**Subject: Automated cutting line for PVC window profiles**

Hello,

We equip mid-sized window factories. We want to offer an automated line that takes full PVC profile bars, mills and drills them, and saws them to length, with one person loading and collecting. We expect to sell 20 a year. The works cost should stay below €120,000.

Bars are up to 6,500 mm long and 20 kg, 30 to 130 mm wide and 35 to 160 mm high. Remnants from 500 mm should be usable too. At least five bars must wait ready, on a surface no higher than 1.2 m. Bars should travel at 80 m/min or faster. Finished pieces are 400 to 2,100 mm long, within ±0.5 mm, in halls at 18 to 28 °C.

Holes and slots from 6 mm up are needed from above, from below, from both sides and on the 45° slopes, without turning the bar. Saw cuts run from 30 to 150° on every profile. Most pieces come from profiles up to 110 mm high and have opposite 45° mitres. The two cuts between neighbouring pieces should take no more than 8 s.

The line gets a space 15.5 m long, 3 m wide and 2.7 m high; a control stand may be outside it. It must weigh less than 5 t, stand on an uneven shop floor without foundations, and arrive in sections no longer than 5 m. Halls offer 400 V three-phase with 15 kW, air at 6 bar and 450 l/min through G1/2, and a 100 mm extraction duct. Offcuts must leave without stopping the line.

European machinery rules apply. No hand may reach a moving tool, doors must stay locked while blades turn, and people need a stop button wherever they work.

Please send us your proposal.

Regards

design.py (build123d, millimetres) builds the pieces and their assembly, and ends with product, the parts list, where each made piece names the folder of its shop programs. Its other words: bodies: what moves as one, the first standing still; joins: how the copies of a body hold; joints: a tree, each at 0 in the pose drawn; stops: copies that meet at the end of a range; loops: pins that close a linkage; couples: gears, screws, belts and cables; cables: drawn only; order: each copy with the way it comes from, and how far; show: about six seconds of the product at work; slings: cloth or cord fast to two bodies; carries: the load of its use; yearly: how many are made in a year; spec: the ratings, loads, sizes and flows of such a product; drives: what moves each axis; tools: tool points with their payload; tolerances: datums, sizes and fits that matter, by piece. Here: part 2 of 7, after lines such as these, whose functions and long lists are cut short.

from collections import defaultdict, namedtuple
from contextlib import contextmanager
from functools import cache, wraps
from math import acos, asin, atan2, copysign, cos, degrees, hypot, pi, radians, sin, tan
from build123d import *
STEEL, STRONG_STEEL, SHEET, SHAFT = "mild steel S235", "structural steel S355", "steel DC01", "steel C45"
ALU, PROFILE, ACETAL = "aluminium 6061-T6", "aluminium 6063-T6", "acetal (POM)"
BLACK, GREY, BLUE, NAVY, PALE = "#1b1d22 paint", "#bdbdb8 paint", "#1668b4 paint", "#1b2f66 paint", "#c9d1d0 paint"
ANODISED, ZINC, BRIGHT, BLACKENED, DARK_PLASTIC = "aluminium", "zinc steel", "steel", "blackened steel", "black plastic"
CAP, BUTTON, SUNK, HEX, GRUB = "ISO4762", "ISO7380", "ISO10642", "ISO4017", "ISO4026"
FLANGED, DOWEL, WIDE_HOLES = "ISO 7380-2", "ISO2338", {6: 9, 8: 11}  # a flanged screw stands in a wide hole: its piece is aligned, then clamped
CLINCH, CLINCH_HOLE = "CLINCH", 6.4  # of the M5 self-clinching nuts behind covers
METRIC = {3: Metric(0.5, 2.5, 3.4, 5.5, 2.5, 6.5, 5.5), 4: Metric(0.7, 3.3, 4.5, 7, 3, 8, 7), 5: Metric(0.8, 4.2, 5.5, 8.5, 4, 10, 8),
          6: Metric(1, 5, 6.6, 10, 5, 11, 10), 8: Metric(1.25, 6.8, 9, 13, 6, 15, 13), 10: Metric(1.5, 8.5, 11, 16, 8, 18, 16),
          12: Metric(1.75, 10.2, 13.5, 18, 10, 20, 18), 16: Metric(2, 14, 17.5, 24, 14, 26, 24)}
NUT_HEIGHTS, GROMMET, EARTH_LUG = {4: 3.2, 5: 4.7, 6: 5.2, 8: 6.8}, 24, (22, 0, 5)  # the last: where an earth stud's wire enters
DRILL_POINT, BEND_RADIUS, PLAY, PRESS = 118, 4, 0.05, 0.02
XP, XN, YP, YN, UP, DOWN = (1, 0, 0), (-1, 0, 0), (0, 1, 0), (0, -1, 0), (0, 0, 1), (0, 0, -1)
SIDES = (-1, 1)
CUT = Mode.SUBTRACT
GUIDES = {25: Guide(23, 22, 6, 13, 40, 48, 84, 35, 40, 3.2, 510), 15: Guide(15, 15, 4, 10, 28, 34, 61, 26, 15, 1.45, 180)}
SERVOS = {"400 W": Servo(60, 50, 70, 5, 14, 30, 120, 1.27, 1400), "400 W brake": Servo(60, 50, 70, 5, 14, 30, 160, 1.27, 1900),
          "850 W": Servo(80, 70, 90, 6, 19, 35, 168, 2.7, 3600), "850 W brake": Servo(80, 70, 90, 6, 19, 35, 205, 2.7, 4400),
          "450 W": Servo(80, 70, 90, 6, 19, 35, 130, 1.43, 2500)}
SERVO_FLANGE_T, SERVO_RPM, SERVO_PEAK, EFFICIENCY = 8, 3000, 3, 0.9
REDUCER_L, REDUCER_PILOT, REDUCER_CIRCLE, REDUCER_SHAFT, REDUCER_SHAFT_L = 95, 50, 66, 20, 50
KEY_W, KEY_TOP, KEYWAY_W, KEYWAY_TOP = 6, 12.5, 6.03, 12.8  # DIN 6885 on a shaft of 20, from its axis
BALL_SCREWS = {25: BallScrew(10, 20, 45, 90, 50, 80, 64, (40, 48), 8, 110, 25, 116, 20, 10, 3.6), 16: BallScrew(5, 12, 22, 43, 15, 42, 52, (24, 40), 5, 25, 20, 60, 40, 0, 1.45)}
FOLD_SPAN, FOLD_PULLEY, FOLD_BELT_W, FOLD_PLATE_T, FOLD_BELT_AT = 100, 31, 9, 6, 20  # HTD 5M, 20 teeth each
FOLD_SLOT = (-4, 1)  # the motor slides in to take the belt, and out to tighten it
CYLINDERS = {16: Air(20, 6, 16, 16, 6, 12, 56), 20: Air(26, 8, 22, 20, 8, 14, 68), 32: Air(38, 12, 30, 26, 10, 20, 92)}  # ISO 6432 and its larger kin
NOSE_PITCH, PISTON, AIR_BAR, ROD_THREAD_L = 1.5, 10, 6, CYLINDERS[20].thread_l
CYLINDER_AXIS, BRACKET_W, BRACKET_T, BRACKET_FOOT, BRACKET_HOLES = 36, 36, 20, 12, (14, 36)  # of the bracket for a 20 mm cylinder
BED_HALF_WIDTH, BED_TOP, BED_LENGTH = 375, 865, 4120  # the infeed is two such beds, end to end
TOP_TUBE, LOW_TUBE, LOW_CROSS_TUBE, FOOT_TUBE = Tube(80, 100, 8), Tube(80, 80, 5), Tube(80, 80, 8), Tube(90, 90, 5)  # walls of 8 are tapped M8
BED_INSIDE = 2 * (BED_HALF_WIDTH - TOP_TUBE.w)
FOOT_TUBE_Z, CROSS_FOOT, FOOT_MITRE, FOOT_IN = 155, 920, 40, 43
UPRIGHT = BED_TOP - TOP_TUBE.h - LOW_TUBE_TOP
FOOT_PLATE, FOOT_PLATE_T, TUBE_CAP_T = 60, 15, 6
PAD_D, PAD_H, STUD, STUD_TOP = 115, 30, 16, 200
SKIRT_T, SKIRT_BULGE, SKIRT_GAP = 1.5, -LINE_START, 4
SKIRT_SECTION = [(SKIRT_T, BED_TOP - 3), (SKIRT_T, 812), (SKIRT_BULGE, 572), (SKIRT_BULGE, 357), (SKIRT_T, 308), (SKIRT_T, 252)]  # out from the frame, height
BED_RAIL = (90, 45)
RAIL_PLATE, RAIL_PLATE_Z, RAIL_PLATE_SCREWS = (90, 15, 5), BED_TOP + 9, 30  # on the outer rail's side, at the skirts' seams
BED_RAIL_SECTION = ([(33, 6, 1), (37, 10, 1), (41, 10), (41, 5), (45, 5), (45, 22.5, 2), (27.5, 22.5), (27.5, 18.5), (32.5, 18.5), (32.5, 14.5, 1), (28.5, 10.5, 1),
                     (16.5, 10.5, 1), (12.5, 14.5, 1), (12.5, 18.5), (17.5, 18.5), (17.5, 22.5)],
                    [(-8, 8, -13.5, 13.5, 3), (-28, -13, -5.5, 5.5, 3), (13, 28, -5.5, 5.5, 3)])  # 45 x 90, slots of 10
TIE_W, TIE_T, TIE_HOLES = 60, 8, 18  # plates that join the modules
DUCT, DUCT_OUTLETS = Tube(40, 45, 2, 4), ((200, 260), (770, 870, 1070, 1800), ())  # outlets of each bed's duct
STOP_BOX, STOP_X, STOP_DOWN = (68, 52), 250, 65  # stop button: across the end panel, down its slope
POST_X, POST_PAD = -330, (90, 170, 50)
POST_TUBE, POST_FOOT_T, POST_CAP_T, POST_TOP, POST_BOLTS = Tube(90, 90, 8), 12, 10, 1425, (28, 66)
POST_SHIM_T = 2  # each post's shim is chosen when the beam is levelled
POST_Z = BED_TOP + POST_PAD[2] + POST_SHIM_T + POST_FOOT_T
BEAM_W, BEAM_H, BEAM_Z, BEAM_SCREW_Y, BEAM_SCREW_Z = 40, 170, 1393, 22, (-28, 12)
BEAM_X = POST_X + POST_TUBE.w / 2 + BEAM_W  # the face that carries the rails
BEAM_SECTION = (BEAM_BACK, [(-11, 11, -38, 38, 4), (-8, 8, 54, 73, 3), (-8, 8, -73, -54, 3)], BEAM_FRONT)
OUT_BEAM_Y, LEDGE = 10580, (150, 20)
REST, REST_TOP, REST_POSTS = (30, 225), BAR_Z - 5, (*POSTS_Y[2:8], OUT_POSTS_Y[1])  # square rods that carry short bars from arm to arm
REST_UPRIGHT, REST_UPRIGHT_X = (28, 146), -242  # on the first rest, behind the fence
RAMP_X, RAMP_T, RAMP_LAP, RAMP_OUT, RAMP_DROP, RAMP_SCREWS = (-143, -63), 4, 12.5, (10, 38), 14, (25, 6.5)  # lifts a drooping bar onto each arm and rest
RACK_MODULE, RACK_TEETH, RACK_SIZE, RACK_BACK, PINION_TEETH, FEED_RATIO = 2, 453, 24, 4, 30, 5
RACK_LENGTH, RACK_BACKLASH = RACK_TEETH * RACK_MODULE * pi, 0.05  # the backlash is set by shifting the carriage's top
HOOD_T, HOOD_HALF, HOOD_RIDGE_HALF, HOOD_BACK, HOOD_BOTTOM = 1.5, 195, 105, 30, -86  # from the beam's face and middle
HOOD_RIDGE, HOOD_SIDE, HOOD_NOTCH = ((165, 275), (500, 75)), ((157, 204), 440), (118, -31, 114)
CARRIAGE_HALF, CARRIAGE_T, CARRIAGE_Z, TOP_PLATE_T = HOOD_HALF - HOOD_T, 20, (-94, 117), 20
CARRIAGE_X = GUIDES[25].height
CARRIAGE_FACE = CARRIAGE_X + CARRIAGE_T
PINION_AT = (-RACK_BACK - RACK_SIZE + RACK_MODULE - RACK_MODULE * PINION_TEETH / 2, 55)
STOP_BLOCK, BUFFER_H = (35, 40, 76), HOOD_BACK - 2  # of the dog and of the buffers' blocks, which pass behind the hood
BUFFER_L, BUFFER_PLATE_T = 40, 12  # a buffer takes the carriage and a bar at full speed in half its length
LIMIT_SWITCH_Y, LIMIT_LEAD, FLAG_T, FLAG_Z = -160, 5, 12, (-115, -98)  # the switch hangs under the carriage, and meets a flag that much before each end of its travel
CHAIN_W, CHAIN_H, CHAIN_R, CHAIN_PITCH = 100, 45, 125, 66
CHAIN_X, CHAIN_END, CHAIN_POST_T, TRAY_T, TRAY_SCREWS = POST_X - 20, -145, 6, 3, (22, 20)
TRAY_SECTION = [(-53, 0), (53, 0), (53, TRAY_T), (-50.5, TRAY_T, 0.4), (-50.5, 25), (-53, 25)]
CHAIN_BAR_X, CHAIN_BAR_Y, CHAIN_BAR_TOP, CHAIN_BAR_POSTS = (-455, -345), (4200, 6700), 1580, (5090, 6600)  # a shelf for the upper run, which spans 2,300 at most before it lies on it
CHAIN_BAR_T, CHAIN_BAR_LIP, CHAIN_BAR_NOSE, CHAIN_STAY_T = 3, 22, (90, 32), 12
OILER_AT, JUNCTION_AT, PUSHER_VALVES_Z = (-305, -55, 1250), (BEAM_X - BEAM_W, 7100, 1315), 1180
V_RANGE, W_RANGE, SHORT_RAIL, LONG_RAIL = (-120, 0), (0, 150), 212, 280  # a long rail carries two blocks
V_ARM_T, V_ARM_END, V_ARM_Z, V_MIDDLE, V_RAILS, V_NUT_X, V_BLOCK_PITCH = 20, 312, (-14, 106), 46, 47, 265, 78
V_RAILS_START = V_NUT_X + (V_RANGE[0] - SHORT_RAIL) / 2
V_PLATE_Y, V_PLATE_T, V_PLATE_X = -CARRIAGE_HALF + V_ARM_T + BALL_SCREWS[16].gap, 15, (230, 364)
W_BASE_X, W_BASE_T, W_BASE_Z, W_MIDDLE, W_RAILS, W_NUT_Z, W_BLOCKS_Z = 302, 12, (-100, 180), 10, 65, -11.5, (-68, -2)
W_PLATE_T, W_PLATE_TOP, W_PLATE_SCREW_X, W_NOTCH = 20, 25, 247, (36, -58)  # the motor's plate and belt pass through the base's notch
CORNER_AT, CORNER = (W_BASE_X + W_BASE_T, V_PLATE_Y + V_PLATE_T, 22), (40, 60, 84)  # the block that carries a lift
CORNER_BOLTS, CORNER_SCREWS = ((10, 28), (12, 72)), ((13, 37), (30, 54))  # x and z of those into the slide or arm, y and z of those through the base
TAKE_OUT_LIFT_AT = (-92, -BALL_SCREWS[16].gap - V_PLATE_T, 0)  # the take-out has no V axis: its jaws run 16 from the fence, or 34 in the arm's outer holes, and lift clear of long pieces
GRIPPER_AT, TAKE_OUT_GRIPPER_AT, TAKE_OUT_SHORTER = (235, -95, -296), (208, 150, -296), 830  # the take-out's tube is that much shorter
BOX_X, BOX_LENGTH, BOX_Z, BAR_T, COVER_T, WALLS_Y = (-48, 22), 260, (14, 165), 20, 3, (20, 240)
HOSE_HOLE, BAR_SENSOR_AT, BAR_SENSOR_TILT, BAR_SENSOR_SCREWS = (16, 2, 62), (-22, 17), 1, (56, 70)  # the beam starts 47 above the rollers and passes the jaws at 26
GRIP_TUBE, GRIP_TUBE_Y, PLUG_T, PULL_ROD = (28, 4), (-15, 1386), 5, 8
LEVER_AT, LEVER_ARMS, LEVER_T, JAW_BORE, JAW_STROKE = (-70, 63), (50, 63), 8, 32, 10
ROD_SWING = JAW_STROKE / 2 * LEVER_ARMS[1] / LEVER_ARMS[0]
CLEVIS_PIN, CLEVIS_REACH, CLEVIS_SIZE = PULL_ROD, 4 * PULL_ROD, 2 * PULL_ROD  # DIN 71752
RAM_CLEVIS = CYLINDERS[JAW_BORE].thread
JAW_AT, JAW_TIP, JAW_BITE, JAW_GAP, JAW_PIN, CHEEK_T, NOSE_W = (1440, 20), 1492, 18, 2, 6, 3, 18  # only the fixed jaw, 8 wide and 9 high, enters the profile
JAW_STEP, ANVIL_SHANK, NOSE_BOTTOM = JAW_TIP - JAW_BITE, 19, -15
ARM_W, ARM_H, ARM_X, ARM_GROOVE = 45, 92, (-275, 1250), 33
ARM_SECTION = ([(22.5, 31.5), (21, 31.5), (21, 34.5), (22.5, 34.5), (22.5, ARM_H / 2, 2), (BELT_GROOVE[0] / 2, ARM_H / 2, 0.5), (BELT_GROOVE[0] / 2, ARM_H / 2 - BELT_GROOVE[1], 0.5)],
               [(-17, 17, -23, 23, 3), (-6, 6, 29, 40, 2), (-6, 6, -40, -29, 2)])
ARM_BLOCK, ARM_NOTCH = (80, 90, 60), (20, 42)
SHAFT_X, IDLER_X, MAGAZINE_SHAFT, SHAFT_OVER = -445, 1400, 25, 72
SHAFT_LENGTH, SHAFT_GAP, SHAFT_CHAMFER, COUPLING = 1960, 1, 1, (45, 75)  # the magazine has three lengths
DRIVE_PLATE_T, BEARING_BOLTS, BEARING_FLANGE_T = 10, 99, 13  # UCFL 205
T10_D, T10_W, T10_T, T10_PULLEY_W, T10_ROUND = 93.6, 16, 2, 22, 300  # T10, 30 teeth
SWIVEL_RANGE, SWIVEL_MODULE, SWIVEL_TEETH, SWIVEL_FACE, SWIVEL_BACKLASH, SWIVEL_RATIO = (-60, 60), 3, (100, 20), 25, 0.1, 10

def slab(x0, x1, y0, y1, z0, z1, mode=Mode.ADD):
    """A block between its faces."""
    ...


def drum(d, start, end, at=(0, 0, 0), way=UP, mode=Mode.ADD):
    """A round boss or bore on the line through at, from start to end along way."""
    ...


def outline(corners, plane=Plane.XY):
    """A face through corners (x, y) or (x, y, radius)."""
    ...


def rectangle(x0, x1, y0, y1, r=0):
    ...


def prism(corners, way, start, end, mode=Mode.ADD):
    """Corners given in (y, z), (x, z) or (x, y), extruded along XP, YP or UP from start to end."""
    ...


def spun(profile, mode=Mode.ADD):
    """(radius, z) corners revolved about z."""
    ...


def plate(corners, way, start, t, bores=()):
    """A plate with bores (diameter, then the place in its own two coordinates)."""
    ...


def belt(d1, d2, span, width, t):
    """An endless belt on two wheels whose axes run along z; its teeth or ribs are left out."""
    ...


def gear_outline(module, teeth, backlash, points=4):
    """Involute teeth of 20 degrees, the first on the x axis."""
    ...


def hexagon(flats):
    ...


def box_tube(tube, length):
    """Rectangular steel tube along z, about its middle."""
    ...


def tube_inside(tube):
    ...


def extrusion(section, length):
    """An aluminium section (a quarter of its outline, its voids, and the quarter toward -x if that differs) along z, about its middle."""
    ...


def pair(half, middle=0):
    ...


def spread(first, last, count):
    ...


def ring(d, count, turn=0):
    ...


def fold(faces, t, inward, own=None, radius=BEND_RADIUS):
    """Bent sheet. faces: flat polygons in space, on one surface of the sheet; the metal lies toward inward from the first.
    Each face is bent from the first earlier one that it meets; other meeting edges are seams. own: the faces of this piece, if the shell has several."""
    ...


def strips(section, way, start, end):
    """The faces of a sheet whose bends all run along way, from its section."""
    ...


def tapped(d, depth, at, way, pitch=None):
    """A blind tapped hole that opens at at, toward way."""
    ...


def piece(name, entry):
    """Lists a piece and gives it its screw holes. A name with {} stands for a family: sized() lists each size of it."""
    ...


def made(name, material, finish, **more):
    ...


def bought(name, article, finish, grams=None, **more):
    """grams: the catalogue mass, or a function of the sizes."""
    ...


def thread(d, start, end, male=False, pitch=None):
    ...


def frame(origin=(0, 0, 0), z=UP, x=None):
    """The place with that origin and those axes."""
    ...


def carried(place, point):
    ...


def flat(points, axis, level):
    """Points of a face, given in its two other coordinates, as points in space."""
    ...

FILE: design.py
# ================================================================ screws and nuts
@bought("{0} M{2}x{3}", "{1} M{2}x{3}", ZINC)
def make_screw(name, kind, d, length):
    size, r = METRIC[d], d / 2
    head = {CAP: [(r, 0), (size.head / 2, 0), (size.head / 2, d), (0, d)], SUNK: [(r, -0.62 * d), (1.12 * d, 0), (0, 0)],
            BUTTON: [(r, 0), (0.87 * d, 0), (0.7 * d, 0.36 * d), (0.36 * d, 0.55 * d), (0, 0.55 * d)]}.get(kind, [(r, 0), (0, 0)])
    with BuildPart() as p:
        spun([(0, -length), (r, -length), *head])
        if kind == HEX:
            prism(hexagon(size.flats), UP, 0, 0.64 * d)
        else:
            prism(hexagon(size.key if kind == CAP else 0.55 * d), UP, head[-1][1] - 0.4 * d, head[-1][1], CUT)
    return p.part


@piece("Flanged screw M{0}x{1}", lambda full, d, length: {"bought": f"flanged button head socket screw {FLANGED} M{d}x{length}", "finish": ZINC, "threads": [thread(d, (0, 0, 0), (0, 0, -length), True)]})
def make_flanged_screw(d, length):
    with BuildPart() as p:
        spun([(0, -length), (d / 2, -length), (d / 2, 0), (1.12 * d, 0), (1.12 * d, 0.2 * d), (0.8 * d, 0.2 * d), (0.65 * d, 0.42 * d), (0.42 * d, 0.55 * d), (0, 0.55 * d)])
        prism(hexagon(METRIC[d].key - 1), UP, 0.2 * d, 0.55 * d, CUT)
    return p.part


@bought("Nut M{0}", "ISO4032 M{0}", ZINC)
def make_nut(d):
    with BuildPart() as p:
        plate(hexagon(METRIC[d].flats), UP, 0, NUT_HEIGHTS[d], [(d, 0, 0)])
    return p.part


@bought("Clinch nut M{0}", "CLINCH M{0}", ZINC)
def make_clinch_nut(d):
    with BuildPart() as p:
        drum(8.7, 0, 2)
        drum(CLINCH_HOLE, -0.9, 0)
        drum(d, -0.9, 2, mode=CUT)
    return p.part


@bought("Earth stud", "weld stud M6 with ring lug, toothed washer and nut", BRIGHT, material=STEEL)
def make_earth_stud():
    """Stud, lug and nut are drawn as one."""
    with BuildPart() as p:
        drum(12, 0, 4)
        drum(6, 0, 12)
        prism(hexagon(METRIC[6].flats), UP, 4, 4 + NUT_HEIGHTS[6])
        slab(0, 12, -3, 3, 3, 4.5)
        drum(6, 10, EARTH_LUG[0], (0, 0, EARTH_LUG[2]), XP)
    return p.part


@bought("Grommet", f"push-in grommet {GROMMET}", "black rubber", material="rubber")
def make_grommet():
    r = GROMMET / 2
    with BuildPart() as p:
        spun([(r - 2, -4), (r, -4), (r, 0), (r + 3, 0), (r + 3, 2), (r - 2, 2)])
    return p.part


@bought("Threaded rod M{0}x{1}", "ROD M{0}x{1}", ZINC)
def make_threaded_rod(d, length):
    with BuildPart() as p:
        drum(d, -length, 0)
    return p.part


@bought("Dowel {0}x{1}", "ISO2338 {0}x{1}", BRIGHT)
def make_dowel(d, length):
    with BuildPart() as p:
        spun([(0, 0), (0.4 * d, 0), (d / 2, 0.1 * d), (d / 2, length - 0.1 * d), (0.4 * d, length), (0, length)])
    return p.part


@bought("Spring pin {0}x{1}", "slotted spring pin ISO 8752 {0} x {1}", BLACKENED, material="spring steel")
def make_spring_pin(d, length):
    with BuildPart() as p:
        spun([(0.34 * d, 0), (0.46 * d, 0), (d / 2, 1), (d / 2, length - 1), (0.46 * d, length), (0.34 * d, length)])
    return p.part


@bought("Thin nut M{0}", "ISO4035 M{0}", ZINC)
def make_thin_nut(d):
    with BuildPart() as p:
        prism(hexagon(METRIC[d].flats), UP, 0, d / 2)
        drum(d, 0, d / 2, mode=CUT)
    return p.part


# ================================================================ guides, screws, motors, cylinders
def rail_section(g, play=0):
    half = [(g.rail_w / 2 + play, z * g.rail_h) for z in (0, 0.45)] + [(0.36 * g.rail_w + play, 0.6 * g.rail_h), (g.rail_w / 2 + play, 0.78 * g.rail_h), (g.rail_w / 2 + play, g.rail_h + play)]
    return half + [(-y, z) for y, z in reversed(half)]


@bought("Rail {0}x{1}", "profile rail guide size {0}", BRIGHT, lambda size, length: GUIDES[size].grams_mm * length)
def make_rail(size, length):
    with BuildPart() as p:
        prism(rail_section(GUIDES[size]), XP, -length / 2, length / 2)
    return p.part


@bought("Guide block {0}", "profile rail guide size {0}", "#59616a paint", lambda size: GUIDES[size].block_grams)
def make_guide_block(size):
    g = GUIDES[size]
    with BuildPart() as p:
        slab(*pair(0.35 * g.block_l), *pair(g.block_w / 2), g.rail_h / 4, g.height)
        slab(*pair(g.block_l / 2), *pair(g.block_w / 2 - 0.5), g.rail_h / 4, g.height - 1)  # end caps with their wipers
        prism(rail_section(g, PLAY), XP, *pair(g.block_l / 2), CUT)
    return p.part


@made("Riser {0}x{1}", STEEL, BLACKENED)
def make_riser(size, length):
    """Lifts a rail, so that the ball screw has room between the plates."""
    with BuildPart() as p:
        slab(*pair(length / 2), *pair(GUIDES[size].riser_w / 2), 0, BALL_SCREWS[25 if size == 25 else 16].riser)
    return p.part


@bought("Servo {0} stator", "AC servo motor {0}, 3000 rpm, absolute encoder", "#23262c paint", lambda kind: 0.75 * SERVOS[kind].grams)
def make_servo_stator(kind):
    s = SERVOS[kind]
    half, cap = s.flange / 2, 30 - s.length
    with BuildPart() as p:
        prism(rectangle(-half, half, -half, half, 4), UP, cap, 0)
        for at in flat(ring(s.circle, 4, 45), UP, 0):
            drum(2.4 * s.screw + 4, cap, -SERVO_FLANGE_T, at, mode=CUT)
        drum(0.88 * s.flange, -s.length, cap)  # encoder
        drum(s.pilot, 0, 3)
        for z in (cap + 12, cap - 14):  # plugs of power and encoder
            slab(0, half + 12, -9, 9, z - 9, z + 9)
        drum(s.shaft + 2 * PLAY, cap, 3, mode=CUT)
        drum(half + 1, cap + 15 - PLAY, PLAY - 20, mode=CUT)
    return p.part


@bought("Servo {0} rotor", "AC servo motor {0}, 3000 rpm, absolute encoder", BRIGHT, lambda kind: 0.25 * SERVOS[kind].grams)
def make_servo_rotor(kind):
    s = SERVOS[kind]
    with BuildPart() as p:
        drum(s.shaft, 31 - s.length, s.shaft_l)
        drum(s.flange / 2, 45 - s.length, -20)
    return p.part


@bought("Reducer {0} housing", "planetary reducer size 80, ratio {0}, with clamp hub", "#4a4e55 paint", 1500)
def make_reducer_housing(ratio):
    with BuildPart() as p:
        drum(80, 25 - REDUCER_L, 0)
        prism(rectangle(-40, 40, -40, 40, 4), UP, -REDUCER_L, 25 - REDUCER_L)
        drum(REDUCER_PILOT, 0, 3)
        spun([(0, 3), (10 + PLAY, 3), (10 + PLAY, PLAY - 20), (25, PLAY - 20), (25, -50 - PLAY), (16 + PLAY, -50 - PLAY), (16 + PLAY, 4 - REDUCER_L), (35.1, 4 - REDUCER_L), (35.1, -REDUCER_L), (0, -REDUCER_L)], CUT)
    return p.part


@bought("Reducer {0} carrier", "planetary reducer size 80, ratio {0}, with clamp hub", BRIGHT, 450)
def make_reducer_carrier(ratio):
    with BuildPart() as p:
        drum(48, -40, -20)
        drum(REDUCER_SHAFT, -20, REDUCER_SHAFT_L)
        if ratio == SWIVEL_RATIO:  # keyed; the feed's pinions clamp on plain shafts
            slab(0, KEY_TOP, *pair(KEY_W / 2), 14, REDUCER_SHAFT_L - 2)
    return p.part


@bought("Reducer {0} sun", "planetary reducer size 80, ratio {0}, with clamp hub", BRIGHT, 250)
def make_reducer_sun(ratio):
    with BuildPart() as p:
        drum(48, -50, -40.2)
        drum(32, 6 - REDUCER_L, -50)  # clamp hub
        drum(SERVOS["850 W"].shaft, -REDUCER_L, 37 - REDUCER_L, mode=CUT)
    return p.part


SCREW_SET = "ball screw {0} mm with nut, nut housing and end bearings"


@bought("Ball screw {0}x{1}", SCREW_SET, BRIGHT, lambda d, length: BALL_SCREWS[d].grams_mm * (length + 80))
def make_ball_screw(d, length):
    """Along x from the fixed bearing's face; its groove is left out."""
    b = BALL_SCREWS[d]
    with BuildPart() as p:
        drum(d, 0, length, way=XP)
        drum(b.journal, -68 if d == 25 else -53, length + b.free_l - 4, way=XP)
        drum(b.journal + 8, *((-45, -35 - PLAY) if d == 25 else (-b.fixed_l - 6, -b.fixed_l - PLAY)), way=XP)  # lock nut
    return p.part


@bought("Ball nut {0}", SCREW_SET, BRIGHT)
def make_ball_nut(d):
    b = BALL_SCREWS[d]
    with BuildPart() as p:
        drum(1.65 * d, *pair(b.nut_l / 2), way=XP)
        drum(min(2.4 * d, 2 * (b.gap - b.centre) - 2), b.nut_l / 2 - 0.4 * d, b.nut_l / 2, way=XP)
        drum(d + 2 * PLAY, *pair(b.nut_l / 2), way=XP, mode=CUT)
    return p.part


@bought("Nut housing {0}", SCREW_SET, ANODISED, lambda d: 0.9 * d ** 2)
def make_nut_housing(d):
    b = BALL_SCREWS[d]
    with BuildPart() as p:
        plate(rectangle(*pair(b.nut_w / 2), -1.2 * d, b.gap - b.centre), XP, 1 - b.nut_l / 2, b.nut_l - 0.4 * d - 1, [(1.65 * d, 0, 0)])
    return p.part


def support_outline(b):
    half, top = b.foot_w / 2, b.foot_t - b.centre
    return rectangle(-half, half, -b.centre, top) if top > 0 else [(-half, -b.centre), (half, -b.centre), (half, top), (32, top), (32, 32), (-32, 32), (-32, top), (-half, top)]


@bought("Fixed bearing {0}", SCREW_SET, BLACKENED, lambda d: 2600 if d == 25 else 400)
def make_fixed_bearing(d):
    """A sealed pair of angular-contact bearings; the large one carries the motor too."""
    b, s = BALL_SCREWS[d], SERVOS["850 W"]
    with BuildPart() as p:
        plate(support_outline(b), XP, -b.fixed_l, b.fixed_l - PLAY, [(b.journal + 2 * PLAY, 0, 0)])
        if d == 25:
            slab(-b.fixed_l, 16 - b.fixed_l, *pair(s.flange / 2), -b.centre, s.flange / 2)
            slab(16 - b.fixed_l, -35, -26, 26, -26, 40, CUT)
            drum(50, -b.fixed_l, -35, way=XP, mode=CUT)
            drum(s.pilot + 0.2, -b.fixed_l, 4 - b.fixed_l, way=XP, mode=CUT)
    return p.part


@bought("Free bearing {0}", SCREW_SET, BLACKENED, lambda d: 900 if d == 25 else 300)
def make_free_bearing(d):
    b = BALL_SCREWS[d]
    with BuildPart() as p:
        plate(support_outline(b), XP, PLAY, b.free_l - PLAY, [(b.journal + 2 * PLAY, 0, 0)])
    return p.part


@bought("Screw buffer {0}", SCREW_SET, "black rubber", 15)
def make_screw_buffer(d):
    with BuildPart() as p:
        drum(d + 18, -PLAY, BALL_SCREWS[d].buffer, way=XP)
        drum(d + 2, -PLAY, BALL_SCREWS[d].buffer, way=XP, mode=CUT)
    return p.part


@bought("Jaw coupling", "jaw coupling 40 x 50 with clamp hubs, bores 19 and 20", ANODISED, 150)
def make_jaw_coupling():
    with BuildPart() as p:
        spun([(10, 0), (20, 0), (20, 20), (18, 20), (18, 28), (20, 28), (20, 50), (9.5, 50), (9.5, 24), (10, 24)])
    return p.part


@bought("Small pulley {0}", "toothed pulley HTD 5M, 20 teeth, clamp hub, bore {0}", ANODISED, 30)
def make_small_pulley(bore):
    r = FOLD_PULLEY / 2
    with BuildPart() as p:
        spun([(bore / 2, -7), (r + 3, -7), (r + 3, -5.5), (r, -5.5), (r, 5.5), (r + 3, 5.5), (r + 3, 7), (bore / 2, 7)])
    return p.part


@bought("Small belt", "toothed belt HTD 300-5M-9", "black rubber", 12, material="rubber")
def make_small_belt():
    with BuildPart() as p:
        belt(FOLD_PULLEY, FOLD_PULLEY, FOLD_SPAN, FOLD_BELT_W, 2)
    return p.part


@made("Motor plate {0}", STEEL, ZINC)
def make_motor_plate(where):
    """Holds a small servo "beside" or "behind" its ball screw, whose axis is z; the servo is bolted in slots."""
    s = SERVOS["400 W"]
    half = s.flange / 2
    near, far = FOLD_SPAN + FOLD_SLOT[0] - half - 2, FOLD_SPAN + FOLD_SLOT[1] + half + 2
    shape = [(-half, -20, 3), (near, -20, 4), (near, -half, 3), (far, -half, 3), (far, half, 3), (near, half, 3), (near, 20, 4), (-half, 20, 3)]
    with BuildPart() as p:
        plate(shape if where == "beside" else rectangle(-17, far, -half, half, 3), UP, 0, FOLD_PLATE_T, [(22, 0, 0)])
        for r, (x, y) in ((s.pilot / 2 + 0.2, (0, 0)), *((METRIC[s.screw].clear / 2 + 0.05, at) for at in ring(s.circle, 4, 45))):
            prism(rectangle(FOLD_SPAN + x + FOLD_SLOT[0] - r, FOLD_SPAN + x + FOLD_SLOT[1] + r, *pair(r, y), r), UP, 0, FOLD_PLATE_T, CUT)
    return p.part


CYLINDER = "pneumatic cylinder {0} x {1}, double-acting, with flow controls and reed switches"


@bought("Barrel {0}x{1}", CYLINDER, ANODISED, lambda bore, stroke: 0.25 * bore ** 2 + 0.03 * bore * stroke)
def make_barrel(bore, stroke):
    """z = 0 is the shoulder behind its threaded nose."""
    c, front = CYLINDERS[bore], (PISTON - CYLINDERS[bore].dead) / 2
    r, back, cap = c.outside / 2, -c.dead - stroke, 0.3 * c.dead
    with BuildPart() as p:
        spun([(c.rod / 2 + PLAY, c.nose_l), (c.nose / 2, c.nose_l), (c.nose / 2, 0), (r, 0), (r, back + 2), (r - 2, back), (0, back), (0, front - PISTON - stroke),
              (bore / 2, front - PISTON - stroke), (bore / 2, front), (c.rod / 2 + PLAY, front)])
        for z in (-cap / 2, back + cap / 2):  # push-in fittings
            drum(10, r - 2, r + 9, (0, 0, z), XP)
    return p.part


@bought("Piston rod {0}x{1}x{2}", CYLINDER, BRIGHT, lambda bore, stroke, reach: 0.0062 * CYLINDERS[bore].rod ** 2 * (stroke + reach + 60))
def make_piston_rod(bore, stroke, reach):
    """Drawn retracted, with its tip reach in front of the barrel's shoulder."""
    c = CYLINDERS[bore]
    back = -(c.dead + PISTON) / 2 - stroke
    with BuildPart() as p:
        drum(bore - 2 * PLAY, back, back + PISTON)
        drum(c.rod, back, reach - c.thread_l)
        drum(c.thread, back, reach)
    return p.part


@made("Cylinder bracket", ALU, ANODISED)
def make_cylinder_bracket():
    """The cylinder's shoulder lies at x = 0, and its rod points to -x."""
    top = CYLINDER_AXIS + BRACKET_W / 2
    with BuildPart() as p:
        prism([(-BRACKET_T, 0), (BRACKET_HOLES[1] + 9, 0), (BRACKET_HOLES[1] + 9, BRACKET_FOOT), (0, BRACKET_FOOT, 8), (0, top), (-BRACKET_T, top)], YP, *pair(BRACKET_W / 2))
        drum(CYLINDERS[20].nose, -BRACKET_T, 0, (0, 0, CYLINDER_AXIS), XP, CUT)  # tapped
    return p.part


# ================================================================ beds
@made("Rail plate", ALU, ANODISED)
def make_rail_plate():
    length, height, t = RAIL_PLATE
    with BuildPart() as p:
        plate(rectangle(*pair(length / 2), *pair(height / 2), 2), XP, 0, t)
    return p.part


@made("Bed top tube {0}", STEEL, BLACK)
def make_bed_top_tube(which, length):
    with BuildPart() as p:
        box_tube(TOP_TUBE, length)
    return p.part


@made("Bed low tube {0}", STEEL, BLACK)
def make_bed_low_tube(length):
    with BuildPart() as p:
        box_tube(LOW_TUBE, length)
    return p.part


@made("Bed upright", STEEL, BLACK)
def make_bed_upright():
    with BuildPart() as p:
        box_tube(LOW_TUBE, UPRIGHT)
    return p.part


@made("Top cross tube {0}", STEEL, BLACK)
def make_top_cross_tube(which):
    with BuildPart() as p:
        box_tube(TOP_TUBE, BED_INSIDE)
    return p.part


@made("Low cross tube {0}", STEEL, BLACK)
def make_low_cross_tube(which):
    with BuildPart() as p:
        box_tube(LOW_CROSS_TUBE, BED_INSIDE)
    return p.part


@made("Tube cap {0}", STEEL, BLACK)
def make_tube_cap(which):
    """Closes a tube behind the end panel, and takes its corner screw."""
    with BuildPart() as p:
        plate(tube_inside(TOP_TUBE if which == "top" else LOW_TUBE), UP, -TUBE_CAP_T, TUBE_CAP_T)
    return p.part


@made("Cross foot {0}", STEEL, BLACK)
def make_cross_foot(length):
    """Its mitred ends stay open, for the lock nuts of the levelling feet."""
    half, lean = FOOT_TUBE.h / 2, FOOT_TUBE.h * tan(radians(FOOT_MITRE))
    with BuildPart() as p:
        box_tube(FOOT_TUBE, length)
        prism([(-half, -length / 2), (-half, length / 2), (half, length / 2 - lean), (half, lean - length / 2)], XP, -half, half, Mode.INTERSECT)
        for z in pair(length / 2 - FOOT_IN):
            drum(METRIC[STUD].clear, -half, FOOT_TUBE.wall - half, (0, 0, z), YP, CUT)
    return p.part


@made("Foot plate", STEEL, BLACK)
def make_foot_plate():
    with BuildPart() as p:
        plate(rectangle(*pair(FOOT_PLATE / 2), *pair(FOOT_PLATE / 2), 5), UP, -FOOT_PLATE_T, FOOT_PLATE_T, [(STUD, 0, 0)])  # tapped
    return p.part


@bought("Levelling pad", "levelling foot M16 x 160, pad 115", "#1c5fa8 plastic", 380)
def make_levelling_pad():
    with BuildPart() as p:
        spun([(0, 0), (PAD_D / 2, 0, 3), (PAD_D / 2, PAD_H - 6, 6), (16, PAD_H), (STUD / 2, PAD_H), (STUD / 2, 12), (0, 12)])
    return p.part


@bought("Levelling stud", "levelling foot M16 x 160, pad 115", ZINC, 310, threads=[thread(STUD, (0, 0, PAD_H + 14), (0, 0, STUD_TOP), True)])
def make_levelling_stud():
    with BuildPart() as p:
        drum(STUD, 12, STUD_TOP)
        prism(hexagon(22), UP, PAD_H, PAD_H + 12)
    return p.part


@made("Post pad", STEEL, BLACK)
def make_post_pad():
    with BuildPart() as p:
        slab(*pair(POST_PAD[0] / 2), *pair(POST_PAD[1] / 2), 0, POST_PAD[2])
    return p.part


@made("Bed rail {0}", PROFILE, ANODISED)
def make_bed_rail(which, length):
    with BuildPart() as p:
        extrusion(BED_RAIL_SECTION, length)
    return p.part


@bought("Rail cap", "end cap for profile 45 x 90", DARK_PLASTIC, 18, material="PA6")
def make_rail_cap():
    with BuildPart() as p:
        plate(rectangle(*pair(BED_RAIL[0] / 2), *pair(BED_RAIL[1] / 2), 2), UP, 0, 4)
        for void in BED_RAIL_SECTION[1][1:]:
            prism(rectangle(*void), UP, -14, 0)
    return p.part


@made("Tie plate {0}", STEEL, BLACK)
def make_tie_plate(span):
    with BuildPart() as p:
        plate(rectangle(*pair(TIE_W / 2), *pair(span / 2 + 20), 5), UP, 0, TIE_T)
    return p.part


SKIRT_LINE = [(x, z - BED_TOP) for x, z in SKIRT_SECTION]  # the frame lies at x = 0, and its top at z = 0


@made("Skirt {0}", SHEET, GREY)
def make_skirt(length):
    with BuildPart() as p:
        fold(strips(SKIRT_LINE, YP, *pair(length / 2 - SKIRT_GAP - SKIRT_T)), SKIRT_T, XN)
    return p.part


@made("Skirt cheek", SHEET, GREY)
def make_skirt_cheek():
    top, knee, heel, low = SKIRT_LINE[1:5]
    with BuildPart() as p:
        plate([(0, top[1]), top, (*knee, BEND_RADIUS + SKIRT_T), (*heel, BEND_RADIUS + SKIRT_T), low, (0, low[1])], YP, -SKIRT_T / 2, SKIRT_T)
    return p.part


@made("End panel", SHEET, GREY)
def make_end_panel():
    with BuildPart() as p:
        fold(strips(SKIRT_LINE, YP, *pair(BED_HALF_WIDTH - SKIRT_T)), SKIRT_T, XN)
        drum(12, -3, 1, carried(STOP_PLACE, (0, 0, 0)), carried(STOP_PLACE, UP) - STOP_PLACE.position, CUT)  # for the stop button's cable
    return p.part


SLOPE = (Vector(SKIRT_LINE[2][0], 0, SKIRT_LINE[2][1]) - Vector(SKIRT_LINE[1][0], 0, SKIRT_LINE[1][1])).normalized()
STOP_PLACE = frame(Vector(SKIRT_LINE[1][0], STOP_X, SKIRT_LINE[1][1]) + SLOPE * STOP_DOWN, SLOPE.cross(Vector(YP)), YP)


@made("Cable duct {0}", STEEL, BLACK)
def make_cable_duct(which, length, outlets):
    with BuildPart() as p:
        box_tube(DUCT, length)
        for z in outlets:
            drum(GROMMET, 0, DUCT.h, (0, 0, z - length / 2), YP, CUT)
    return p.part


STOP_BUTTON = "emergency stop button in a box, 2 NC, 24 V 2 A"


@bought("Stop box", STOP_BUTTON, "#55585c plastic", 130, material="PC")
def make_stop_box():
    with BuildPart() as p:
        plate(rectangle(*pair(STOP_BOX[0] / 2), *pair(STOP_BOX[0] / 2), 6), UP, 0, STOP_BOX[1])
        drum(22, 0, STOP_BOX[1], mode=CUT)
    return p.part


@bought("Stop collar", STOP_BUTTON, "#e3bd1d plastic", 30, material="PC")
def make_stop_collar():
    with BuildPart() as p:
        spun([(6, -30), (11, -30), (11, 0), (30, 0), (30, 2), (15, 2), (14, 14), (6, 14)])
    return p.part


@bought("Stop mushroom", STOP_BUTTON, "#c8202c plastic", 15, material="PC")
def make_stop_mushroom():
    with BuildPart() as p:
        spun([(0, -20), (6, -20), (6, 19), (18, 19), (19, 32, 3), (0, 35)])
    return p.part


# ================================================================ posts and beam
@made("Post tube {0}", STEEL, BLACK)
def make_post_tube(which):
    with BuildPart() as p:
        box_tube(POST_TUBE, POST_TOP - POST_CAP_T - POST_Z)
    return p.part


@made("Post foot", STEEL, BLACK)
def make_post_foot():
    with BuildPart() as p:
        plate(rectangle(*pair(POST_PAD[0] / 2), *pair(POST_PAD[1] / 2), 3), UP, -POST_FOOT_T, POST_FOOT_T, [(30, 0, 0)])
    return p.part


@made("Post shim", SHEET, ZINC)
def make_post_shim():
    with BuildPart() as p:
        plate(rectangle(*pair(POST_PAD[0] / 2), *pair(POST_PAD[1] / 2), 3), UP, -POST_SHIM_T, POST_SHIM_T)
    return p.part

@made("Post cap", STEEL, BLACK)
def make_post_cap():
    with BuildPart() as p:
        plate(rectangle(*pair(POST_TUBE.w / 2 - 2), *pair(POST_TUBE.h / 2 - 2), 8), UP, -POST_CAP_T, POST_CAP_T)
    return p.part


@made("Bar rest", STEEL, ZINC)
def make_bar_rest():
    with BuildPart() as p:
        slab(*pair(REST[0] / 2), *pair(REST[0] / 2), 0, REST[1])
    return p.part


@made("Rest upright", ALU, ANODISED)
def make_rest_upright():
    with BuildPart() as p:
        drum(REST_UPRIGHT[0], 0, REST_UPRIGHT[1])
    return p.part


@made("Bar ramp", "stainless steel 304", BRIGHT)
def make_bar_ramp():
    """y = 0 is the face that the bar comes to, z = 0 the top that the ramp lies on; its crest is 1 below the rollers."""
    with BuildPart() as p:
        fold(strips([(RAMP_LAP, 0), (-RAMP_OUT[0], 0), (-RAMP_OUT[1], -RAMP_DROP)], XP, *RAMP_X), RAMP_T, UP)
    return p.part


@made("Beam ledge", ALU, ANODISED)
def make_beam_ledge():
    with BuildPart() as p:
        slab(-BEAM_W, 0, *pair(LEDGE[0] / 2), -LEDGE[1], 0)
    return p.part


@made("Beam {0}", PROFILE, ANODISED)
def make_beam(which, length):
    with BuildPart() as p:
        extrusion(BEAM_SECTION, length)
    return p.part


RACK_SET = "rack and pinion set, module 2, hardened and ground, pinion with clamp ring"


@bought("Rack", RACK_SET, "#6b6a68 paint", 11800)
def make_rack():
    """Along y from the middle of a gap; the teeth point to -x from the back at x = 0. Its back is soft, and is drilled for the dowel at assembly."""
    m, pitch = RACK_MODULE, RACK_MODULE * pi
    tip, root, lean = -RACK_SIZE, 2.25 * m - RACK_SIZE, m * tan(radians(20))
    teeth = [(x, (k + 0.5) * pitch + y) for k in range(RACK_TEETH) for x, y in ((root, -pitch / 4 - 1.25 * lean), (tip, lean - pitch / 4), (tip, pitch / 4 - lean), (root, pitch / 4 + 1.25 * lean))]
    with BuildPart() as p:
        prism([(0, RACK_LENGTH), (0, 0), (root, 0), *teeth, (root, RACK_LENGTH)], UP, 0, RACK_SIZE)
    return p.part


@bought("Pinion", RACK_SET, BRIGHT, 430)
def make_pinion():
    with BuildPart() as p:
        plate(gear_outline(RACK_MODULE, PINION_TEETH, RACK_BACKLASH, 3), UP, 0, 22, [(REDUCER_SHAFT, 0, 0)])
    return p.part


@made("Beam end plate", STEEL, BLACK)
def make_beam_end_plate():
    """Closes the rails, and carries the oil pump."""
    with BuildPart() as p:
        plate([(-100, -150, 4), (-22, -150, 4), (-22, -85, 4), (23, -85, 3), (23, 85, 3), (-42, 85, 3), (-42, 30, 4), (-100, 30, 3)], YP, -10, 10)
    return p.part


@made("Beam far plate", ALU, ANODISED)
def make_beam_far_plate():
    with BuildPart() as p:
        plate(rectangle(-42, 23, -85, 190, 6), YP, 0, 10)
    return p.part


@made("Buffer block", STEEL, BLACKENED)
def make_buffer_block():
    """x = 0 is the beam's face; the buffer stands on y = 0 and points to -y."""
    with BuildPart() as p:
        slab(0, BUFFER_H, 0, STOP_BLOCK[1], *pair(STOP_BLOCK[2] / 2))
    return p.part


BUFFER = "polyurethane buffer 25 x 76 x 40 on a tapped steel plate, 120 J"
BUFFER_OUTLINE = rectangle(3, BUFFER_H, *pair(STOP_BLOCK[2] / 2), 4)


@bought("Buffer plate", BUFFER, ZINC, 175)
def make_buffer_plate():
    with BuildPart() as p:
        prism(BUFFER_OUTLINE, YP, -BUFFER_PLATE_T, 0)
    return p.part


@bought("Feed buffer", BUFFER, "black rubber", 90)
def make_feed_buffer():
    with BuildPart() as p:
        prism(BUFFER_OUTLINE, YP, -BUFFER_PLATE_T - BUFFER_L, -BUFFER_PLATE_T)
    return p.part


@made("Limit flag", STEEL, ZINC)
def make_limit_flag():
    """Hangs under the beam, and reaches to the carriage's limit switch."""
    (low, high), top, tip = FLAG_Z, -BEAM_H / 2, CARRIAGE_X - 2
    with BuildPart() as p:
        plate([(-BEAM_W, top), (0, top), (0, high, 4), (tip, high, 2), (tip, low, 2), (-BEAM_W, low, 2)], YP, -FLAG_T / 2, FLAG_T)
    return p.part


@made("Chain tray {0}", PROFILE, BLACK)
def make_chain_tray(which, length):
    with BuildPart() as p:
        prism(TRAY_SECTION, UP, *pair(length / 2))
    return p.part


@made("Chain bar", "stainless steel 304", BRIGHT)
def make_chain_bar():
    """Carries the chain's upper run over the far half of the travel; its nose is bent down, and its outer edge up."""
    (x0, x1), (y0, y1), (nose, drop), z = CHAIN_BAR_X, CHAIN_BAR_Y, CHAIN_BAR_NOSE, -CHAIN_BAR_T
    knee = y0 + nose
    with BuildPart() as p:
        fold([[(x0, knee, z), (x1, knee, z), (x1, y1, z), (x0, y1, z)], *strips([(x0, z), (x0, CHAIN_BAR_LIP)], YP, knee + 15, y1), *strips([(knee, z), (y0, z - drop)], XP, x0 + 12, x1)], CHAIN_BAR_T, UP)
    return p.part


@made("Chain bar stay", STEEL, BLACK)
def make_chain_bar_stay():
    """x from the post's middle, z from the bar's top; it reaches round the chain's lower run."""
    out, tip, top, low = CHAIN_BAR_X[0] - POST_X + 10, CHAIN_BAR_X[1] - POST_X - 12, -CHAIN_BAR_T, POST_TOP - 110 - CHAIN_BAR_TOP
    inner, end = out + 35, 25
    with BuildPart() as p:
        plate([(out, top), (out, low, 10), (end, low, 4), (end, low + 60, 4), (inner, low + 60, 8), (inner, top - 28, 8), (tip, top - 20, 4), (tip, top)], YP, 0, CHAIN_STAY_T)
    return p.part


@bought("Energy chain {0}", "energy chain 45 x 100, radius 100", DARK_PLASTIC, lambda run, loop: 1.7 * (run + 550), material="PA6")
def make_energy_chain(run, loop):
    """The loop's middle is the origin; the lower run is run long. Links are drawn as one band."""
    inner, upper, half = CHAIN_R - CHAIN_H, CHAIN_END - loop, CHAIN_W / 2
    band = [(run, -CHAIN_R), (run, -inner), (-inner, -inner, inner), (-inner, inner, inner), (upper, inner), (upper, CHAIN_R), (-CHAIN_R, CHAIN_R, CHAIN_R), (-CHAIN_R, -CHAIN_R, CHAIN_R)]
    links = ([Pos(0, y, 0) * Rot(180, 0, 0) for y in spread(30, run - 12, int(run / CHAIN_PITCH / 2))] + [Rot(a, 0, 0) for a in spread(18, 162, 5)]
             + [Pos(0, y, 0) for y in spread(20, upper - 12, int(upper / CHAIN_PITCH) + 1)])
    with BuildPart() as p:
        for x in (-half, half - 8):
            prism(band, XP, x, x + 8)
        with Locations(*[at * Pos(0, 0, r) for at in links for r in (inner + 5, CHAIN_R - 4)]):
            Box(CHAIN_W - 8, 22, 6)  # crossbars
        with Locations(*[at * Pos(x, 0, inner + CHAIN_H / 2) * Rot(0, 90, 0) for at in links[-9:-1] for x in (-half, half)]):
            Cylinder(12, 3, mode=CUT)  # pivots
        slab(-half, half, run - 60, run, -CHAIN_R, 7 - CHAIN_R)
    return p.part


OILER = "automatic oil pump 0.5 l, 24 V 10 W"


@bought("Oiler head", OILER, DARK_PLASTIC, 600)
def make_oiler_head():
    with BuildPart() as p:
        drum(88, -24, 0)
        slab(-38, 38, 14, -OILER_AT[1] - 10, 0, 58)
        drum(30, 0, 16, (-12, -14, 0))  # filler cap
        drum(12, -14, 14, (50, 8, 0))
        drum(10, 30, 50, (0, 8, -8), XP)
    return p.part


@bought("Oiler bowl", OILER, "clear", 350, material="PC")
def make_oiler_bowl():
    with BuildPart() as p:
        spun([(0, -122), (35, -122, 6), (39, -24), (36, -24), (32, -119, 4), (0, -119)])
    return p.part


# ================================================================ carriage
@made("Carriage plate", ALU, ANODISED)
def make_carriage_plate():
    with BuildPart() as p:
        plate(rectangle(*pair(CARRIAGE_HALF), *CARRIAGE_Z), XP, CARRIAGE_X, CARRIAGE_T)
    return p.part


@made("Carriage top", ALU, ANODISED)
def make_carriage_top():
    x, y = PINION_AT
    neck = CHAIN_X + CHAIN_W / 2 + CHAIN_POST_T - BEAM_X
    with BuildPart() as p:
        plate([(neck, -190), (CARRIAGE_FACE, -190), (CARRIAGE_FACE, y + 70), (x - 48, y + 70, 12), (x - 48, y - 50, 12), (neck, y - 50, 12)], UP, CARRIAGE_Z[1], TOP_PLATE_T, [(REDUCER_PILOT + 0.1, x, y)])
    return p.part


@made("Carriage dog", ALU, ANODISED)
def make_carriage_dog():
    """Meets the buffers at both ends of the travel."""
    with BuildPart() as p:
        slab(CARRIAGE_X - STOP_BLOCK[0], CARRIAGE_X, *pair(STOP_BLOCK[1] / 2), *pair(STOP_BLOCK[2] / 2))
    return p.part


@made("Chain post", STEEL, BLACK)
def make_chain_post():
    with BuildPart() as p:
        plate(rectangle(-190, CHAIN_END, CARRIAGE_Z[1], POST_TOP + TRAY_T + 2 * CHAIN_R - BEAM_Z, 3), XP, 0, CHAIN_POST_T)
    return p.part


@made("V arm", STEEL, BLACK)
def make_v_arm():
    """Its lower rail runs further out, under the hood's slope."""
    (low, top), end = V_ARM_Z, V_RAILS_START + LONG_RAIL
    with BuildPart() as p:
        plate([(CARRIAGE_FACE, low), (end, low, 3), (end, low + 30, 10), (V_ARM_END, top - 20, 10), (V_ARM_END, top, 3), (CARRIAGE_FACE, top)], YP, -CARRIAGE_HALF, V_ARM_T)
    return p.part


@made("V plate", ALU, ANODISED)
def make_v_plate():
    with BuildPart() as p:
        plate(rectangle(*V_PLATE_X, *pair(V_RAILS + 18, V_MIDDLE), 3), YP, V_PLATE_Y, V_PLATE_T)
    return p.part


@made("Corner block", ALU, ANODISED)
def make_corner_block():
    with BuildPart() as p:
        slab(0, CORNER[0], 0, CORNER[1], 0, CORNER[2])
    return p.part


@made("W base", ALU, ANODISED)
def make_w_base():
    near, (low, top), shoulder = CORNER_AT[1], W_BASE_Z, CORNER_AT[2] + CORNER[2]
    (left, right), (notch_left, notch_right) = pair(W_RAILS + 15, W_MIDDLE), pair(W_NOTCH[0], W_MIDDLE)
    with BuildPart() as p:
        plate([(near, V_ARM_Z[0]), (left, V_ARM_Z[0] - 40, 10), (left, low, 3), (notch_left, low, 3), (notch_left, W_NOTCH[1], 4), (notch_right, W_NOTCH[1], 4), (notch_right, low, 3),
               (right, low, 3), (right, top, 3), (left, top, 3), (left, shoulder, 10), (near, shoulder)], XP, W_BASE_X, W_BASE_T)
    return p.part


@made("W plate", ALU, ANODISED)
def make_w_plate():
    with BuildPart() as p:
        plate(rectangle(*pair(W_RAILS + 20, W_MIDDLE), GRIPPER_AT[2] + BOX_Z[1], W_PLATE_TOP), XP, W_BASE_X - BALL_SCREWS[16].gap - W_PLATE_T, W_PLATE_T)
    return p.part


@made("Take-out arm", STEEL, BLACK)
def make_take_out_arm():
    """Carries the take-out's lift; a spare pair of tapped holes sets it further from the fence."""
    (inner, outer), heights = CORNER_BOLTS
    spare = TAKE_OUT_LIFT_AT[0] + CORNER_AT[0] + 2 * outer - inner
    with BuildPart() as p:
        plate(rectangle(CARRIAGE_FACE, spare + 15, *V_ARM_Z), YP, -CARRIAGE_HALF, V_ARM_T)
        for z in heights:
            tapped(8, 12.5, (spare, V_ARM_T - CARRIAGE_HALF, CORNER_AT[2] + z), YP)
    return p.part


def hood_faces():
    """The ridge's three faces, then for each side its wall and three chamfers."""
    (a, b), (c, side_x) = HOOD_RIDGE, HOOD_SIDE
    ridge = [(HOOD_BACK, a[1]), a, b, (b[0], HOOD_BOTTOM)]
    edge = [(HOOD_BACK, c[1]), c, (side_x, c[1] + (side_x - c[0]) * (b[1] - a[1]) / (b[0] - a[0])), (side_x, HOOD_BOTTOM)]
    faces = strips(ridge, YP, *pair(HOOD_RIDGE_HALF))
    for s in SIDES:
        inner, outer = flat(ridge, YP, s * HOOD_RIDGE_HALF), flat(edge, YP, s * HOOD_HALF)
        faces += [[*outer, (HOOD_BACK, s * HOOD_HALF, HOOD_BOTTOM)], *([inner[k], inner[k + 1], outer[k + 1], outer[k]] for k in range(3))]
    return faces


@made("Hood ridge", SHEET, GREY)
def make_hood_ridge():
    with BuildPart() as p:
        fold(hood_faces(), HOOD_T, DOWN, range(3), 2)
    return p.part


@made("Hood near side", SHEET, GREY)
def make_hood_near_side():
    with BuildPart() as p:
        fold(hood_faces(), HOOD_T, DOWN, range(3, 7), 2)
        prism(rectangle(0, *HOOD_NOTCH, 5), YP, -HOOD_HALF, HOOD_T - HOOD_HALF, CUT)
    return p.part


@made("Hood far side", SHEET, GREY)
def make_hood_far_side():
    with BuildPart() as p:
        fold(hood_faces(), HOOD_T, DOWN, range(7, 11), 2)
    return p.part


# ================================================================ gripper
@made("Gripper keel", STEEL, ZINC)
def make_gripper_keel():
    with BuildPart() as p:
        slab(*BOX_X, 0, BOX_LENGTH, BOX_Z[0], BOX_Z[0] + BAR_T)
    return p.part


@made("Gripper top", ALU, ANODISED)
def make_gripper_top():
    """It has the holes for both ways round: the take-out's gripper points back."""
    with BuildPart() as p:
        slab(*BOX_X, 0, BOX_LENGTH, BOX_Z[1] - BAR_T, BOX_Z[1])
    return p.part


@made("Gripper wall {0}", ALU, ANODISED)
def make_gripper_wall(which):
    """The first holds the jaw cylinder and the lever's stud, both in tapped holes."""
    bores = [(CYLINDERS[JAW_BORE].nose, 0, LEVER_AT[1] + LEVER_ARMS[0]), (PULL_ROD, 0, LEVER_AT[1])] if which == 1 else [HOSE_HOLE]
    with BuildPart() as p:
        plate(rectangle(*BOX_X, BOX_Z[0] + BAR_T, BOX_Z[1] - BAR_T), YP, 0, BAR_T, bores)
    return p.part


@made("Gripper cover", "aluminium 5052-H32", "#e4e4e2 paint")
def make_gripper_cover():
    with BuildPart() as p:
        plate(rectangle(0, BOX_LENGTH, *BOX_Z, 2), XP, 0, COVER_T)
        prism(rectangle(158, 192, 96, 126, 12), XP, 0, COVER_T, CUT)
    return p.part


@made("{0} tube", STRONG_STEEL, ZINC)
def make_gripper_tube(which, length):
    with BuildPart() as p:
        drum(GRIP_TUBE[0], 0, length)
        drum(GRIP_TUBE[0] - 2 * GRIP_TUBE[1], 0, length, mode=CUT)
    return p.part


@made("Tube plug", STEEL, ZINC)
def make_tube_plug():
    """Guides the pull rod."""
    r, bore = GRIP_TUBE[0] / 2 - GRIP_TUBE[1] - 0.15, PULL_ROD / 2 + 0.25
    with BuildPart() as p:
        spun([(bore, -20), (r - 1, -20), (r, -19), (r, 0), (GRIP_TUBE[0] / 2, 0), (GRIP_TUBE[0] / 2, PLUG_T), (bore, PLUG_T)])
    return p.part


PULL_ROD_Y = (LEVER_AT[0] - ROD_SWING + CLEVIS_REACH - ROD_THREAD_L, JAW_AT[0] - ROD_SWING - CLEVIS_REACH + ROD_THREAD_L)


@made("{0} rod", STEEL, ZINC)
def make_pull_rod(which, length):
    with BuildPart() as p:
        drum(PULL_ROD, 0, length)  # threaded at both ends
    return p.part


CLEVIS = "clevis M{0} with pin and spring clip"


@piece("Clevis M{0}", lambda full, d: {"bought": CLEVIS.format(d), "finish": ZINC, "threads": [thread(d, (0, 0, 0), (0, 0, 2 * d))]})
def make_clevis(d):
    with BuildPart() as p:
        plate(rectangle(-d, d, 0, 5.25 * d, 3), XP, -d, 2 * d, [(d, 0, 4 * d)])
        slab(*pair(d / 2 + 0.1), -d, d, 2 * d, 5.25 * d, CUT)
        drum(d, 0, 2 * d, mode=CUT)
    return p.part


@bought("Clevis pin {0}", CLEVIS, "#e4e4e2 paint")
def make_clevis_pin(d):
    with BuildPart() as p:
        drum(d, -d, d, (0, 0, 4 * d), XP)
        plate(rectangle(1 - d, d - 1, d, 5 * d, 3), XP, d, 1.2)  # clip
    return p.part


def slot(length, width, at):
    """The corners of a slot along z."""
    return rectangle(*pair(width / 2), *pair(length / 2, at), width / 2)


@made("Jaw lever", STEEL, "#8c7458 paint")
def make_jaw_lever():
    up, down = LEVER_ARMS
    with BuildPart() as p:
        plate([(-11, up + 12, 9), (-12, 0), (-9, -down - 10, 8), (9, -down - 10, 8), (12, 0), (11, up + 12, 9)], XP, -LEVER_T / 2, LEVER_T, [(CLEVIS_PIN + 0.2, 0, 0)])
        for z, pin in ((up, RAM_CLEVIS), (-down, CLEVIS_PIN)):
            prism(slot(pin + 1.6, pin + 0.2, z), XP, *pair(LEVER_T / 2), CUT)
    return p.part


def serration(y0, y1, z, depth):
    return [(y, z - depth * (k % 2)) for k, y in enumerate(spread(y0, y1, 9))]


@made("Moving jaw", "alloy steel 42CrMo4", BLACKENED)
def make_moving_jaw():
    """Drawn on a wall of 2, about its pivot; the pull rod's pin runs in the slot of its tail."""
    tip, bite, tail = JAW_TIP - JAW_AT[0], JAW_GAP / 2 - JAW_AT[1], Rot(-degrees(atan2(ROD_SWING, JAW_AT[1])), 0, 0)
    heel = [tuple(carried(tail, (0, y, -JAW_AT[1] - 11.5)))[1:] for y in (-9, 9)]
    with BuildPart() as p:
        plate([(-6, 8, 5), (*heel[0], 7), (*heel[1], 7), (9, -8, 3), (tip - JAW_BITE - 8, -10, 3), *serration(tip - JAW_BITE, tip, bite, -1), (tip, bite + 6), (16, 8, 10)], XP, -LEVER_T / 2, LEVER_T, [(JAW_PIN + 0.2, 0, 0)])
        extrude(tail * outline(slot(CLEVIS_PIN + 2.6, CLEVIS_PIN + 0.2, -JAW_AT[1] - 0.6), Plane.YZ), LEVER_T, both=True, mode=CUT)
    return p.part


@made("Fixed jaw", "alloy steel 42CrMo4", BLACKENED)
def make_fixed_jaw():
    """A serrated anvil with a pointed nose; its shank lies between two spacers."""
    back, top = JAW_STEP - ANVIL_SHANK, -JAW_GAP / 2
    with BuildPart() as p:
        plate([(back, NOSE_BOTTOM, 2), (JAW_STEP - 1, NOSE_BOTTOM, 1), (JAW_STEP, top - 9, 1), (JAW_TIP - 8, top - 9, 4), (JAW_TIP, top - 3), *serration(JAW_TIP, JAW_STEP, top, 1), (back, top - 1, 2)],
              XP, -LEVER_T / 2, LEVER_T)
    return p.part


JAW_SPACER_T = (NOSE_W - LEVER_T) / 2


@made("Jaw spacer", STEEL, ZINC)
def make_jaw_spacer():
    with BuildPart() as p:
        plate(rectangle(JAW_STEP - ANVIL_SHANK, JAW_STEP, NOSE_BOTTOM, -JAW_GAP, 2), XP, 0, JAW_SPACER_T)
    return p.part


@made("Nose cheek {0}", STEEL, ZINC)
def make_nose_cheek(side):
    """The bar's end butts on its front edge."""
    y, (pivot, z) = GRIP_TUBE_Y[1] + PLUG_T, JAW_AT
    with BuildPart() as p:
        plate([(y, -10), (y + 15, NOSE_BOTTOM), (JAW_STEP, NOSE_BOTTOM, 2), (JAW_STEP, 10, 3), (pivot + 8, z + 9, 6), (pivot - 14, z + 9, 10), (y, 10)], XP, 0, CHEEK_T, [(JAW_PIN, pivot, z), (CLEVIS_PIN + 1, pivot - ROD_SWING, 0)])
    return p.part


@bought("Bar sensor", "laser distance sensor 24 V 1 W on a swivel foot", "#9a9da0 plastic", 50)
def make_bar_sensor():
    """Its lens lies on the y axis, and its foot on y = 0."""
    with BuildPart() as p:
        slab(-10, 10, 0, 3, -5, BAR_SENSOR_SCREWS[1] - BAR_SENSOR_AT[1] + 6)
        with Locations(Pos(0, 2, 0) * Rot(-BAR_SENSOR_TILT, 0, 0)):
            slab(-10, 10, 0, 26, -6, 20)
            drum(9, 0, 27, way=YP)
    return p.part


# ================================================================ belt arms
@made("Arm {0}", PROFILE, ANODISED)
def make_arm(which):
    with BuildPart() as p:
        extrusion(ARM_SECTION, ARM_X[1] - ARM_X[0])
    return p.part


@made("Arm block", ALU, ANODISED)
def make_arm_block():
    """The belt's cleats come back through its notch."""
    with BuildPart() as p:
        slab(*pair(ARM_BLOCK[0] / 2), *pair(ARM_BLOCK[1] / 2), -ARM_BLOCK[2], 0)
        slab(*pair(ARM_BLOCK[0] / 2), *pair(ARM_NOTCH[0] / 2), -ARM_NOTCH[1], 0, CUT)
    return p.part


@made("Drive plate", STEEL, BLACK)
def make_drive_plate():
    back, front = -BEARING_BOLTS / 2 - 22, ARM_X[0] - SHAFT_X + 65
    with BuildPart() as p:
        plate([(back, -ARM_H / 2, 30), (front, -ARM_H / 2, 3), (front, ARM_H / 2, 3), (back, ARM_H / 2, 30)], YP, -DRIVE_PLATE_T, DRIVE_PLATE_T, [(MAGAZINE_SHAFT + 5, 0, 0)])
    return p.part


FLANGE_BEARING = "sealed two-bolt flange bearing UCFL 205, bore 25, with clamp collar"


@bought("Flange bearing", FLANGE_BEARING, "#3b3e44 paint", 450)
def make_flange_bearing():
    with BuildPart() as p:
        plate([(-81, 0, 15), (0, -38, 34), (81, 0, 15), (0, 38, 34)], UP, 0, BEARING_FLANGE_T)
        drum(66, 0, 27)
        spun([(0, 0), (17 + PLAY, 0), (17 + PLAY, 8), (22 + PLAY, 8), (22 + PLAY, 24), (17 + PLAY, 24), (17 + PLAY, 27), (0, 27)], CUT)
    return p.part


@bought("Flange bearing ring", FLANGE_BEARING, BRIGHT, 150)
def make_flange_bearing_ring():
    bore = MAGAZINE_SHAFT / 2
    with BuildPart() as p:
        spun([(bore + 0.5, 2), (17, 2), (17, 8 + PLAY), (22, 8 + PLAY), (22, 24 - PLAY), (17, 24 - PLAY), (17, 36), (bore + 0.5, 36), (bore, 35.5), (bore, 2.5)])
    return p.part


@bought("Shaft coupling", "rigid slit clamp coupling 45 x 75, bore 25, 250 N m", BLACKENED, 620)
def make_shaft_coupling():
    (r, half), bore = (size / 2 for size in COUPLING), MAGAZINE_SHAFT / 2
    with BuildPart() as p:
        spun([(bore + 1, -half), (r, -half), (r, half), (bore + 1, half), (bore, half - 1), (bore, 1 - half)])
    return p.part


@bought("Belt pulley", "toothed pulley T10, 30 teeth, with a clamp bush of bore 25 for 250 N m", ANODISED, 430)
def make_belt_pulley():
    half, r = T10_PULLEY_W / 2, T10_D / 2
    with BuildPart() as p:
        spun([(MAGAZINE_SHAFT / 2, -half), (r + 1.5, -half), (r + 1.5, 2 - half), (r, 2 - half), (r, half - 2), (r + 1.5, half - 2), (r + 1.5, half), (25, half), (25, half + 14), (MAGAZINE_SHAFT / 2, half + 14)])
    return p.part


IDLER = "toothed idler T10, 30 teeth, with sealed bearings and axle"


@bought("Idler", IDLER, ANODISED, 420)
def make_idler():
    with BuildPart() as p:
        spun([(10 + PLAY, -T10_PULLEY_W / 2), (T10_D / 2, -T10_PULLEY_W / 2), (T10_D / 2, T10_PULLEY_W / 2), (10 + PLAY, T10_PULLEY_W / 2)])
    return p.part


@bought("Idler axle", IDLER, BRIGHT, 120)
def make_idler_axle():
    half, seat = ARM_W / 2, T10_PULLEY_W / 2 + PLAY
    with BuildPart() as p:
        spun([(0, -half), (13, -half), (13, -seat), (10, -seat), (10, seat), (13, seat), (13, half), (0, half)])
    return p.part
